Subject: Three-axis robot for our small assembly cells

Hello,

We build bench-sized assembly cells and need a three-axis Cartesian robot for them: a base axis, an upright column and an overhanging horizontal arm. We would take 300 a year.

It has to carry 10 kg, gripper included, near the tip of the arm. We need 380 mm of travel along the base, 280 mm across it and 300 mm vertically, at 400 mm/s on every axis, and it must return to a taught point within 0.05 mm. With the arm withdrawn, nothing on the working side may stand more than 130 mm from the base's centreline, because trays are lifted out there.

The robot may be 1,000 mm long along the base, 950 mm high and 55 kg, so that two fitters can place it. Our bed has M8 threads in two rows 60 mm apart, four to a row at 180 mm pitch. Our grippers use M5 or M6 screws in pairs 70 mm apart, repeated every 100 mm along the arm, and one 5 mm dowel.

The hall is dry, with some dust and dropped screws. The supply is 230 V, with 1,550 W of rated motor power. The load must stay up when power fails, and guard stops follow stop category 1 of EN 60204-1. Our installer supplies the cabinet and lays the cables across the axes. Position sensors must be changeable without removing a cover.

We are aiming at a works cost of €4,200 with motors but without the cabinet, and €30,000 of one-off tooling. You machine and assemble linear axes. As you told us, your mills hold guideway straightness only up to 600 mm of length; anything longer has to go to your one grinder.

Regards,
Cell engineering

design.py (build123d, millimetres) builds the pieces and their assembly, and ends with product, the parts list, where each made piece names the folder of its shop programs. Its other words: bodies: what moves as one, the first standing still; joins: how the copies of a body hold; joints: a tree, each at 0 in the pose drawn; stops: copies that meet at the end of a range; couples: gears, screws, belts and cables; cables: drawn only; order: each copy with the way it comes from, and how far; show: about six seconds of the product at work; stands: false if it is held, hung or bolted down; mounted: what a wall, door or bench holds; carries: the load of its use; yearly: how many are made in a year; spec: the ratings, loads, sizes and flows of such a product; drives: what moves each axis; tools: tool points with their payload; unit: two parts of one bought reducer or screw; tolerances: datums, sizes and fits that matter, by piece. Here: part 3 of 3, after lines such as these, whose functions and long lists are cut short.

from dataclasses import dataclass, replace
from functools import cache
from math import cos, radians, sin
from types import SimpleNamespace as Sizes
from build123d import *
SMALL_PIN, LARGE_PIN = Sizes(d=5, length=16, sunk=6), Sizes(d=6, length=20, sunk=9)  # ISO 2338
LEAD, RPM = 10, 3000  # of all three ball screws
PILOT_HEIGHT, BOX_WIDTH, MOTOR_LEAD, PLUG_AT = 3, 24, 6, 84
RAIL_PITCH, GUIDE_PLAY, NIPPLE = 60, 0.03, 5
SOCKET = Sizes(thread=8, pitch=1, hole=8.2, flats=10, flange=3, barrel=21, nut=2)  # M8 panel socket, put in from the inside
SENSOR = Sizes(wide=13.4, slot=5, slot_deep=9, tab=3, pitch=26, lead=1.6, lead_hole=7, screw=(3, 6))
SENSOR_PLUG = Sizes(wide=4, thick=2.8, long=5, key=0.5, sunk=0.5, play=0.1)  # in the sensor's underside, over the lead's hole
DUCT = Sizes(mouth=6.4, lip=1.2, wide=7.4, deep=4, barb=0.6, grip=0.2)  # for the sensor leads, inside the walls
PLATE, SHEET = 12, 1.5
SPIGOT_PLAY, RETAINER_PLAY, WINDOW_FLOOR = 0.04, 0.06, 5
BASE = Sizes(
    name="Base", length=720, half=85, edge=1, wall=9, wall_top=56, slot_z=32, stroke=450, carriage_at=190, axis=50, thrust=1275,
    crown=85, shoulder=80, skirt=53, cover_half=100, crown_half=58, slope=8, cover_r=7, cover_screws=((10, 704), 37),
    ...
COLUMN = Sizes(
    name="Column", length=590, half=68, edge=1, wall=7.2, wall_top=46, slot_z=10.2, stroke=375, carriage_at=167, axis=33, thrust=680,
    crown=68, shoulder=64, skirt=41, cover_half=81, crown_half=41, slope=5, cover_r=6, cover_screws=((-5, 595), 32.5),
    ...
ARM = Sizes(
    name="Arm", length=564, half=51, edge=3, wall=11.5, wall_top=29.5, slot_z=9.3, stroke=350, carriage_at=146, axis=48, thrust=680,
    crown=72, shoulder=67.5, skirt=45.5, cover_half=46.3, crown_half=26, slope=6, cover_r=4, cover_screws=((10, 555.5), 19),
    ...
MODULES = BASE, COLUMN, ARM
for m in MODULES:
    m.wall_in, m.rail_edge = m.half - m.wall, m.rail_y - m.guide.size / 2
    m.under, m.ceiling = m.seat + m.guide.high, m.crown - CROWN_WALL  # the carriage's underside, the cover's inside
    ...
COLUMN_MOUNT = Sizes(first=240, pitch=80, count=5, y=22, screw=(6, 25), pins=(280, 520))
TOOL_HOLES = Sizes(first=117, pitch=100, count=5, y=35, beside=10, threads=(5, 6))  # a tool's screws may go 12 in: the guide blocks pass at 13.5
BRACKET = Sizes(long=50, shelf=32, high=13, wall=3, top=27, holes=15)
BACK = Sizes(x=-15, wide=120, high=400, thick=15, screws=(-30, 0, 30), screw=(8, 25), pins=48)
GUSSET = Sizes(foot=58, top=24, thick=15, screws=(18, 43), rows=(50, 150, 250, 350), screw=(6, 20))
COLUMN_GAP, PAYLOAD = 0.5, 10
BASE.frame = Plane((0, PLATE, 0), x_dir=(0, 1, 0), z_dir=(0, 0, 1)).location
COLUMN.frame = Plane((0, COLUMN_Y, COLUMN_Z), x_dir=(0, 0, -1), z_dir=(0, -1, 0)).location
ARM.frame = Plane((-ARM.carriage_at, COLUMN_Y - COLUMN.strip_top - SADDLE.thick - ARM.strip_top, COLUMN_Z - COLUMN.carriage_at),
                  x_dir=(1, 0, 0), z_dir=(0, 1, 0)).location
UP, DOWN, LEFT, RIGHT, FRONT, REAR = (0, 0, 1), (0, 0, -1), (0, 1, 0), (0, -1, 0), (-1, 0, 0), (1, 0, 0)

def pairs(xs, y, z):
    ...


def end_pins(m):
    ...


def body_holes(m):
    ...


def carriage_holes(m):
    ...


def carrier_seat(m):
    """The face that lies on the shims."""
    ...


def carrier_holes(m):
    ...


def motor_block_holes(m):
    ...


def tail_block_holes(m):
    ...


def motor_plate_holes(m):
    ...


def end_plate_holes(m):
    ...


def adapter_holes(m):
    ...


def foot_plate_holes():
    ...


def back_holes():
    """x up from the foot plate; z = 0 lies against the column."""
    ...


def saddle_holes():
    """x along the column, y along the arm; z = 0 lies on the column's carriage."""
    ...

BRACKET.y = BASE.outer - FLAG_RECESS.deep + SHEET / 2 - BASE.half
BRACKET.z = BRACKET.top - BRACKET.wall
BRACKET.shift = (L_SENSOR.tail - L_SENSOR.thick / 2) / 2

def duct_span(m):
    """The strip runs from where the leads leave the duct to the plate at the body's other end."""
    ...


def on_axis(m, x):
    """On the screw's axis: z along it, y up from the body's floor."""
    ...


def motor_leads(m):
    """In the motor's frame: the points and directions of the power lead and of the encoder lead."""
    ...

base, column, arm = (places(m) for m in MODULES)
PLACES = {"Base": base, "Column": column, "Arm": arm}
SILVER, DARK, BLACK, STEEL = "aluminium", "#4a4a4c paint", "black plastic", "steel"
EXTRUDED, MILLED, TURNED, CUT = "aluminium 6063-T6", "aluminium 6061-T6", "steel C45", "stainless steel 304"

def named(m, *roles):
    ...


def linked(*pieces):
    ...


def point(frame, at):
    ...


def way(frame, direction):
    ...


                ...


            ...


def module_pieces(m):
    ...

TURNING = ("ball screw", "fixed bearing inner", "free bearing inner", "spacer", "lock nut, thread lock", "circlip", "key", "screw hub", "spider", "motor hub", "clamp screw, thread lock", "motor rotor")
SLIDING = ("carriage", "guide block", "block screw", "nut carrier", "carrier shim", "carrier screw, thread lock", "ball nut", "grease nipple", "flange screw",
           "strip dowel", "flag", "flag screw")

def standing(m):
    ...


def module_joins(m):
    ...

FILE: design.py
def module_steps(m):
    """The sub-assemblies of one module, and the steps that build the module from them."""
    def put(direction, travel, *roles, only=slice(None)):
        names = [copy for role in roles for copy in ([f"@{m.name} {role[1:]}"] if role[0] == "@" else named(m, role)[only])]
        return [{"put": names, "from": way(m.frame, direction), "travel": travel}] if names else []

    def first(*roles):
        return [{"put": named(m, *roles)}]

    def group(name, *steps):
        return {"group": f"{m.name} {name}", "steps": [step for some in steps for step in some]}

    a, b, high, through = slice(0, 1), slice(1, 2), m.strip_top + 20, m.length + 60
    groups = [
        group("bearing unit", first("motor block"), put(REAR, 40, "fixed bearing outer", "fixed bearing inner", only=a),
              put(REAR, 40, "fixed bearing outer", "fixed bearing inner", only=b), put(REAR, 20, "retainer"), put(REAR, 20, "retainer screw, thread lock"),
              put(REAR, 20, "motor end buffer")),
        group("tail unit", first("tail block" if m.tail_x else "end plate"), put(FRONT, 20, "far end buffer")),
        group("screw unit", first("ball screw", "ball nut"), put(FRONT, 20, "grease nipple"), put(REAR, through, "nut carrier"), put(FRONT, 30, "flange screw"), put(FRONT, 100, "@bearing unit"),
              put(FRONT, 80, "spacer"), put(FRONT, 80, "lock nut, thread lock"), put(UP, 50, "key"), put(FRONT, 70, "screw hub"),
              put(UP, 50, "clamp screw, thread lock", only=a), put(FRONT, 50, "spider"), put(REAR, 30, "free bearing inner", "free bearing outer"), put(REAR, 15, "circlip"), put(REAR, 40, "@tail unit") if m.tail_x else []),
        group("motor unit", first("motor", "motor rotor", "motor brake", "motor encoder", "power plug", "encoder plug"), put(REAR, 40, "motor hub"),
              put((0, 0, m.lead_side), 40, "clamp screw, thread lock", only=b))]
    # The sensor harness is laid in the duct first. Its socket goes through its plate, without turning, as that plate is offered up
    out, panel = {"Base": (REAR, "end plate"), "Column": (RIGHT, None), "Arm": (FRONT, "motor plate")}[m.name]
    socket = put(tuple(-v for v in out), 25, "sensor socket") + put(out, 25, "socket nut")
    if panel:
        groups.append(group("socket plate", first(panel), socket))
    sensors, flags = put(FRONT, through, "slot nut") + put(RIGHT, 20, "lead bush"), []
    for k, side in enumerate(m.sensor_sides):
        out = (0, side, 0)
        share = lambda role: slice(k * (n := len(named(m, role)) // len(m.sensor_sides)), (k + 1) * n)
        for role in ("sensor bracket", "bracket screw", "sensor plug", "sensor", "sensor screw"):
            sensors += put(UP if m is BASE and "bracket" not in role else out, 40, role, only=share(role))
        sensors += put((0, -side, 0), 4, "duct strip", only=share("duct strip"))
        for role in ("flag", "flag screw"):
            flags += put(DOWN if m is COLUMN else out, 20, role, only=share(role))
    groups.append(group("carriage unit", first("carriage"), put(UP, 30, "strip dowel"), flags))
    slide = put(UP, high, "@carriage unit") + put(UP, high, "block screw")
    drive = put(UP, high, "@screw unit") + put(UP, high, "foot screw")
    shims = put(UP, high, "carrier shim")
    earth = [step for role in ("earth washer", "earth screw") for step in put((0, m.earth[1], 0), 20, role)]
    steps = [*first("body"), *sensors, *earth, *put(UP, high, "rail"), *put(UP, high, "rail screw"), *put(FRONT, m.carriage_at + m.carriage, "guide block"),
             *([] if panel else socket), *put(UP, high, "block dowel"), *(slide + shims + drive if m is ARM else drive + shims + slide), *put(UP, high, "carrier screw, thread lock")]
    steps += [*put(FRONT, 30, "@socket plate" if m is ARM else "motor plate"), *put(FRONT, 30, "motor plate screw"), *put(FRONT, 30, "motor adapter"), *put(FRONT, 30, "adapter screw, thread lock"),
              *put(FRONT, 80, "@motor unit"), *put(FRONT, m.motor.length + 10, "motor screw"), *put(REAR, 30, "end plate dowel"),
              *put(REAR, 30, {"Base": "@socket plate", "Column": "@tail unit", "Arm": "end plate"}[m.name]), *put(REAR, 30, "end plate screw"),
              *put(UP, 60, "cover"), *put(UP, 30, "cover screw")]
    return groups, steps


def step(names, direction, travel):
    return {"put": names, "from": direction, "travel": travel}


def order():
    (base_groups, base_steps), (column_groups, column_steps), (arm_groups, arm_steps) = (module_steps(m) for m in MODULES)
    up, down, ahead, behind = [0, 0, 1], [0, 0, -1], [0, -1, 0], [0, 1, 0]
    bracket = [{"put": ["Back plate-1"]}, step(["Gusset-1", "Gusset-2"], behind, 30), step(linked("Gusset screw"), ahead, 30),
               step(linked("Back plate dowel"), down, 30), step(["Foot plate-1"], down, 30), step(linked("Bracket screw"), down, 40)]
    return [*base_groups, *base_steps,
            {"group": "bracket", "steps": bracket}, step(["@bracket"], up, 40), step(linked("Foot plate screw"), up, 40),
            *column_groups, {"group": "column", "steps": [*column_steps, step(linked("Column mounting dowel"), behind, 30)]},
            step(["@column"], ahead, 120), step(linked("Column mounting screw"), behind, 80),
            *arm_groups, {"group": "arm", "steps": [*arm_steps, step(["Saddle plate-1"], behind, 30), step(linked("Arm mounting screw"), behind, 30)]},
            step(["@arm"], ahead, 40), step(linked("Saddle screw"), ahead, 110),
            step(named(ARM, "roof"), up, 40), step(named(ARM, "roof screw"), up, 30)]  # the roof hides the upper saddle screws


def sensor_lead(m, k, side):
    """From the k-th sensor's plug through the body's wall, along the duct beside the other leads, and up to the module's socket."""
    x, inward, bend, pitch = m.sensors[k], (0, -side, 0), 3 * SENSOR.lead, SENSOR.lead + 0.05
    along, sign, leave = (REAR, 1, duct_span(m)[1]) if m is BASE else (FRONT, -1, duct_span(m)[0])
    lane = pitch * ((-1.5, 1.5, -0.5, 0.5) if m is BASE else (0, -1, 1))[k]
    duct, gap, z = side * (m.wall_in + DUCT.deep - 0.9), side * (m.wall_in + m.foot[0]) / 2, m.lead_z + lane
    out = side * (m.half + BRACKET.y)
    start = ([((x, out, BRACKET.top + SENSOR_PLUG.sunk), DOWN), ((x, out - side * 8, m.lead_z), inward)] if m is BASE else
             [((x, side * (m.half + SENSOR_PLUG.sunk), m.lead_z), inward)])
    turn = [((x, duct + side * bend, m.lead_z), inward)] * (m is not COLUMN)
    run = [*start, *turn, ((x + sign * bend, duct, m.lead_z), along), ((x + sign * 3 * bend, duct, z), along), ((leave, duct, z), along),
           ((leave + sign * 12, gap, z), along)]
    at, high = m.socket
    if m is COLUMN:  # they enter the flange from below
        return [*run, ((at + lane, -m.wall_in + SOCKET.flange / 2, high - SOCKET.flats / 2), UP)]
    flange = m.length - SOCKET.flange if m is BASE else SOCKET.flange
    rise = flange - sign * (10 + lane)
    return [*run, *[((rise + 12, gap, z), along)] * (m is ARM), ((rise, gap, m.lead_z + 12), UP), ((rise, gap, high - 12), UP),
            ((flange, side * abs(at), high + lane), along)]


def module_cables(m, body_name):
    def cable(d, frame, points):
        return {"d": d, "finish": "#303032 plastic", "through": [[body_name, point(frame, at), way(frame, direction)] for at, direction in points]}

    return [*[cable(MOTOR_LEAD, PLACES[m.name]["motor"][0], lead) for lead in motor_leads(m)],
            *[cable(SENSOR.lead, m.frame, sensor_lead(m, k, side)) for side in m.sensor_sides for k in range(len(m.sensors))]]


POSITION = {"reamed": 0.04, "bored": 0.03}
COLUMN_POSITION = {"reamed": 0.06}  # its body has dowel holes in three faces
# Plus or minus, over the whole face. The rails' seats and shoulder are flat, straight and parallel within 0.02; the two rows of blocks may differ 0.08 in height
GUIDEWAY, BLOCK_SEAT, SEAT, UNDERSIDE = 0.01, 0.02, 0.03, 0.04


def drawing(holes, *datums, faces=(), spigot=None, position=POSITION):
    """Reamed and bored holes are H7 and a spigot h7, on the size as drawn; faces: a point on each, and how far it may stray from its place."""
    fits = [{"at": [round(p - 2 * w, 3) for p, w in zip(at, h.way)], "d": h.d, "size": "H7", "position": position[h.kind]}
            for h in holes.values() if h.kind in position for at in h.at]
    if spigot:
        at, d = spigot
        fits.append({"at": list(at), "d": d, "size": "h7", "position": POSITION["bored"]})
    return {"general": "ISO 2768-mK", "datums": [list(at) for at in datums], "features": [*fits, *[{"at": list(at), "place": band} for at, band in faces]]}


def module_drawings(m):
    """Everything that guides is measured from the rail seats and the right rail's shoulder, or from the faces that lie on them."""
    x, c, n, spigot = m.rail_holes[0] + RAIL_PITCH / 2, m.carrier, m.nut, m.spigot - SPIGOT_PLAY
    seats, blocks = pairs([x], m.rail_y, m.seat), pairs([m.block_x + 6], m.rail_y, m.under)[:1 if m is ARM else 2]
    shoulder, shoulders = (x, -m.rail_edge, m.seat + 1), pairs([m.block_x + 6], m.block_edge, m.under - 1)
    carrier = (n.at + c.shim_x[0], c.y, m.wing if m is ARM else m.carrier_top)
    drawings = {
        "body": drawing(body_holes(m), seats[0], shoulder, (0, 0, m.floor / 2), faces=[*[(at, GUIDEWAY) for at in (*seats, shoulder)], ((x, m.foot_y + 8, 0), UNDERSIDE)],
                        position=COLUMN_POSITION if m is COLUMN else POSITION),
        "carriage": drawing(carriage_holes(m), blocks[0], shoulders[0],
                            faces=[*[(at, BLOCK_SEAT) for at in (*blocks, *shoulders)], *[(at, SEAT) for at in (carrier, *pairs([8], m.strip_y, m.strip_top))]]),
        "motor block": drawing(motor_block_holes(m), (m.pin_x - 8, m.foot_y + 4, m.seat), spigot=((-1, 0, m.axis), spigot)),
        "tail block": m.tail_x and drawing(tail_block_holes(m), (m.tail_at + 2, m.foot_y + 4, m.seat), (m.tail_x, -m.rail_edge, m.seat + 1)),
        "end plate": not m.tail_x and drawing(end_plate_holes(m), (m.length, 0, m.floor), (m.length + 3, end_pins(m)[0][1] + SMALL_PIN.d / 2, end_pins(m)[0][2])),
        "nut carrier": drawing(carrier_holes(m), (c.shim_x[0], c.y, carrier_seat(m)), (0, n.d / 2 + 3, m.axis)),
        "motor plate": drawing(motor_plate_holes(m), (0, m.spigot / 2 + 4, m.axis)),
        "motor adapter": m.adapter and drawing(adapter_holes(m), (-PLATE, m.spigot / 2 + 4, m.axis), spigot=((1 - PLATE, 0, m.axis), spigot))}
    return {f"{m.name} {role}": sheet for role, sheet in drawings.items() if sheet}


AXES = [("X", BASE, "base", "column"), ("Z", COLUMN, "column", "saddle"), ("Y", ARM, "arm", "saddle")]  # joint, module, the bodies of its body and its carriage
SPEED = LEAD * RPM / 60

product = {
    "name": "Three-axis cantilever Cartesian robot",
    "yearly": 300,
    "pieces": {
        **{name: piece for m in MODULES for name, piece in module_pieces(m).items()},
        **{name: {"folder": name.lower().replace(" ", "_"), "material": MILLED, "finish": SILVER} for name in ("Foot plate", "Back plate", "Gusset", "Saddle plate")},
        "Foot plate screw": cap(BASE.strip_screw), "Bracket screw": cap(BACK.screw), "Gusset screw": cap(GUSSET.screw),
        "Column mounting screw": cap(COLUMN_MOUNT.screw), "Saddle screw": cap(COLUMN.strip_screw), "Arm mounting screw": cap(ARM.strip_screw),
        "Back plate dowel": pin(LARGE_PIN), "Column mounting dowel": pin(LARGE_PIN)},
    "bodies": {
        "base": standing(BASE),
        "column": [*named(BASE, *SLIDING), *standing(COLUMN), "Foot plate-1", "Back plate-1", "Gusset-1", "Gusset-2",
                   *linked("Foot plate screw", "Bracket screw", "Gusset screw", "Back plate dowel", "Column mounting screw", "Column mounting dowel")],
        "saddle": [*named(COLUMN, *SLIDING), *named(ARM, *SLIDING), "Saddle plate-1", *linked("Saddle screw", "Arm mounting screw")],
        "arm": standing(ARM),
        **{f"{axis} screw": named(m, *TURNING) for axis, m, _, _ in AXES}},
    "joins": [*[join for m in MODULES for join in module_joins(m)], *[[copy, "Back plate-1", "press"] for copy in linked("Back plate dowel")],
              *[[copy, "Column body-1", "press"] for copy in linked("Column mounting dowel")]],
    # The ranges run from buffer to buffer; the controller keeps 11 short of each end, just inside the limit sensors
    "joints": [
        {"name": "X", "type": "slide", "on": "base", "moves": "column", "at": point(base["ball nut"][0], (0, 0, 0)), "axis": [0, 1, 0], "range": list(BASE.travel)},
        {"name": "Z", "type": "slide", "on": "column", "moves": "saddle", "at": point(column["ball nut"][0], (0, 0, 0)), "axis": [0, 0, -1], "range": list(COLUMN.travel)},
        {"name": "Y", "type": "slide", "on": "saddle", "moves": "arm", "at": point(arm["ball nut"][0], (0, 0, 0)), "axis": [-1, 0, 0], "range": list(ARM.travel)},
        *[{"name": f"{axis} screw", "type": "hinge", "on": still, "moves": f"{axis} screw", "at": point(on_axis(m, m.bearings_at), (0, 0, 0)), "axis": way(m.frame, REAR)}
          for axis, m, still, _ in AXES]],
    "stops": [{"joint": axis, "at": at, "between": [f"{m.name} carriage-1", f"{m.name} {end} end buffer-1"]}
              for axis, m, _, _ in AXES for at, end in zip(m.travel, ("motor", "far"))],
    "couples": [{"follows": f"{axis} screw", "drive": axis, "ratio": -360 / LEAD, "between": [f"{m.name} ball screw-1", f"{m.name} ball nut-1"], "unit": True}
                for axis, m, _, _ in AXES],
    # Thrust is the motor's torque through the screw at 85 %. Z's brake is in its motor: lower the arm onto its buffers, or lock the screw with the clamp collar supplied, before that is changed
    "drives": [{"joint": axis, "by": [f"{m.name} motor-1", f"{m.name} motor rotor-1"], "rated": m.thrust, "peak": 3 * m.thrust, "speed": SPEED, "brake": m is COLUMN}
               for axis, m, _, _ in AXES],
    "tools": [{"on": "Arm body-1", "at": point(ARM.frame, (TOOL_HOLES.first + (TOOL_HOLES.count - 1) * TOOL_HOLES.pitch, 0, 0)), "payload_kg": PAYLOAD}],
    # Electrics. Drives, controller, supplies and stop circuit stand in a cabinet of their own, outside the cell's guard.
    #   200-240 V AC, 16 A breaker and contactor -> three servo drives, each with overload trip and safe torque off
    #   24 V DC, 3 A, cabinet supply -> Z brake 0.3 A, thirteen sensors 0.3 A, safety relay; 5 V DC, 0.2 A, from each drive -> its encoder
    #   X motor  750 W, 4.8 A rated, 14.4 A peak  drive X (15 A peak)  Base power plug: U V W and earth, 0.75 mm2
    #   Z motor  400 W, 2.8 A rated, 8.4 A peak   drive Z (9 A peak)   Column power plug: U V W, earth and the brake's pair
    #   Y motor  400 W, 2.8 A rated, 8.4 A peak   drive Y (9 A peak)   Arm power plug: U V W and earth
    #   Z brake, spring-applied                   drive Z's brake output, through the safety relay
    #   Z braking resistor, 50 ohm 100 W          drive Z's chopper output: it takes what the sinking arm feeds back; its thermal switch opens the contactor
    #   encoders, 17 bit                          each drive's encoder input, by the encoder plug: 5 V, 0 V, data pair, battery pair, shield
    #   home and limit sensors, normally closed   controller inputs, by the module's M8 socket: 24 V, 0 V and one core a sensor;
    #                                             a harness leads from there to a plug under each sensor, which is changed from outside
    #   each module's body                        the cabinet's earth bar, by a ring lug under its earth screw
    #   stop button and guard switch, two channels -> safety relay, stop category 1: its instant contacts make the drives stop their axes (0.03 s),
    #                                             and 0.2 s later its delayed ones drop the Z brake and take the torque off all drives
    #   mains failure or a drive's alarm          the drive's dynamic brake shorts the motor's windings, and the Z brake drops at once
    # The motors' leads end in free plugs. The flexing cables and chains that the installer lays from the cabinet, across the axes,
    # to the six plugs, four sockets and three earth screws are left out; back plate and saddle plate are tapped for their brackets
    "cables": [cable for _, m, still, _ in AXES for cable in module_cables(m, still)],
    "order": order(),
    "show": [{"move": {"Z": 300}, "seconds": 1}, {"move": {"Z": 60}, "seconds": 0.8}, {"move": {"X": 400, "Y": 250}, "seconds": 1.3},
             {"move": {"Z": 300}, "seconds": 0.8}, {"move": {"Z": 60}, "seconds": 0.8}, {"move": {"X": 0, "Y": 0, "Z": 0}, "seconds": 1.3}],
    "stands": False,
    "mounted": ["Base body-1"],  # by eight M8 screws of the installer's, put in with the cover slid off its far end; they are left out
    "tolerances": {**{name: sheet for m in MODULES for name, sheet in module_drawings(m).items()},
                   "Foot plate": drawing(foot_plate_holes(), (BASE.carriage / 4, 0, 0)), "Back plate": drawing(back_holes(), (BACK.high / 2, 0, 0)),
                   "Saddle plate": drawing(saddle_holes(), (0, 0, 0))},
    "carries": [{"on": ["Arm body-1"], "newtons": round(9.81 * PAYLOAD)}],
    "spec": {"grams": 45000, "volts": 230, "watts": sum(m.motor.watts for m in MODULES)},
}
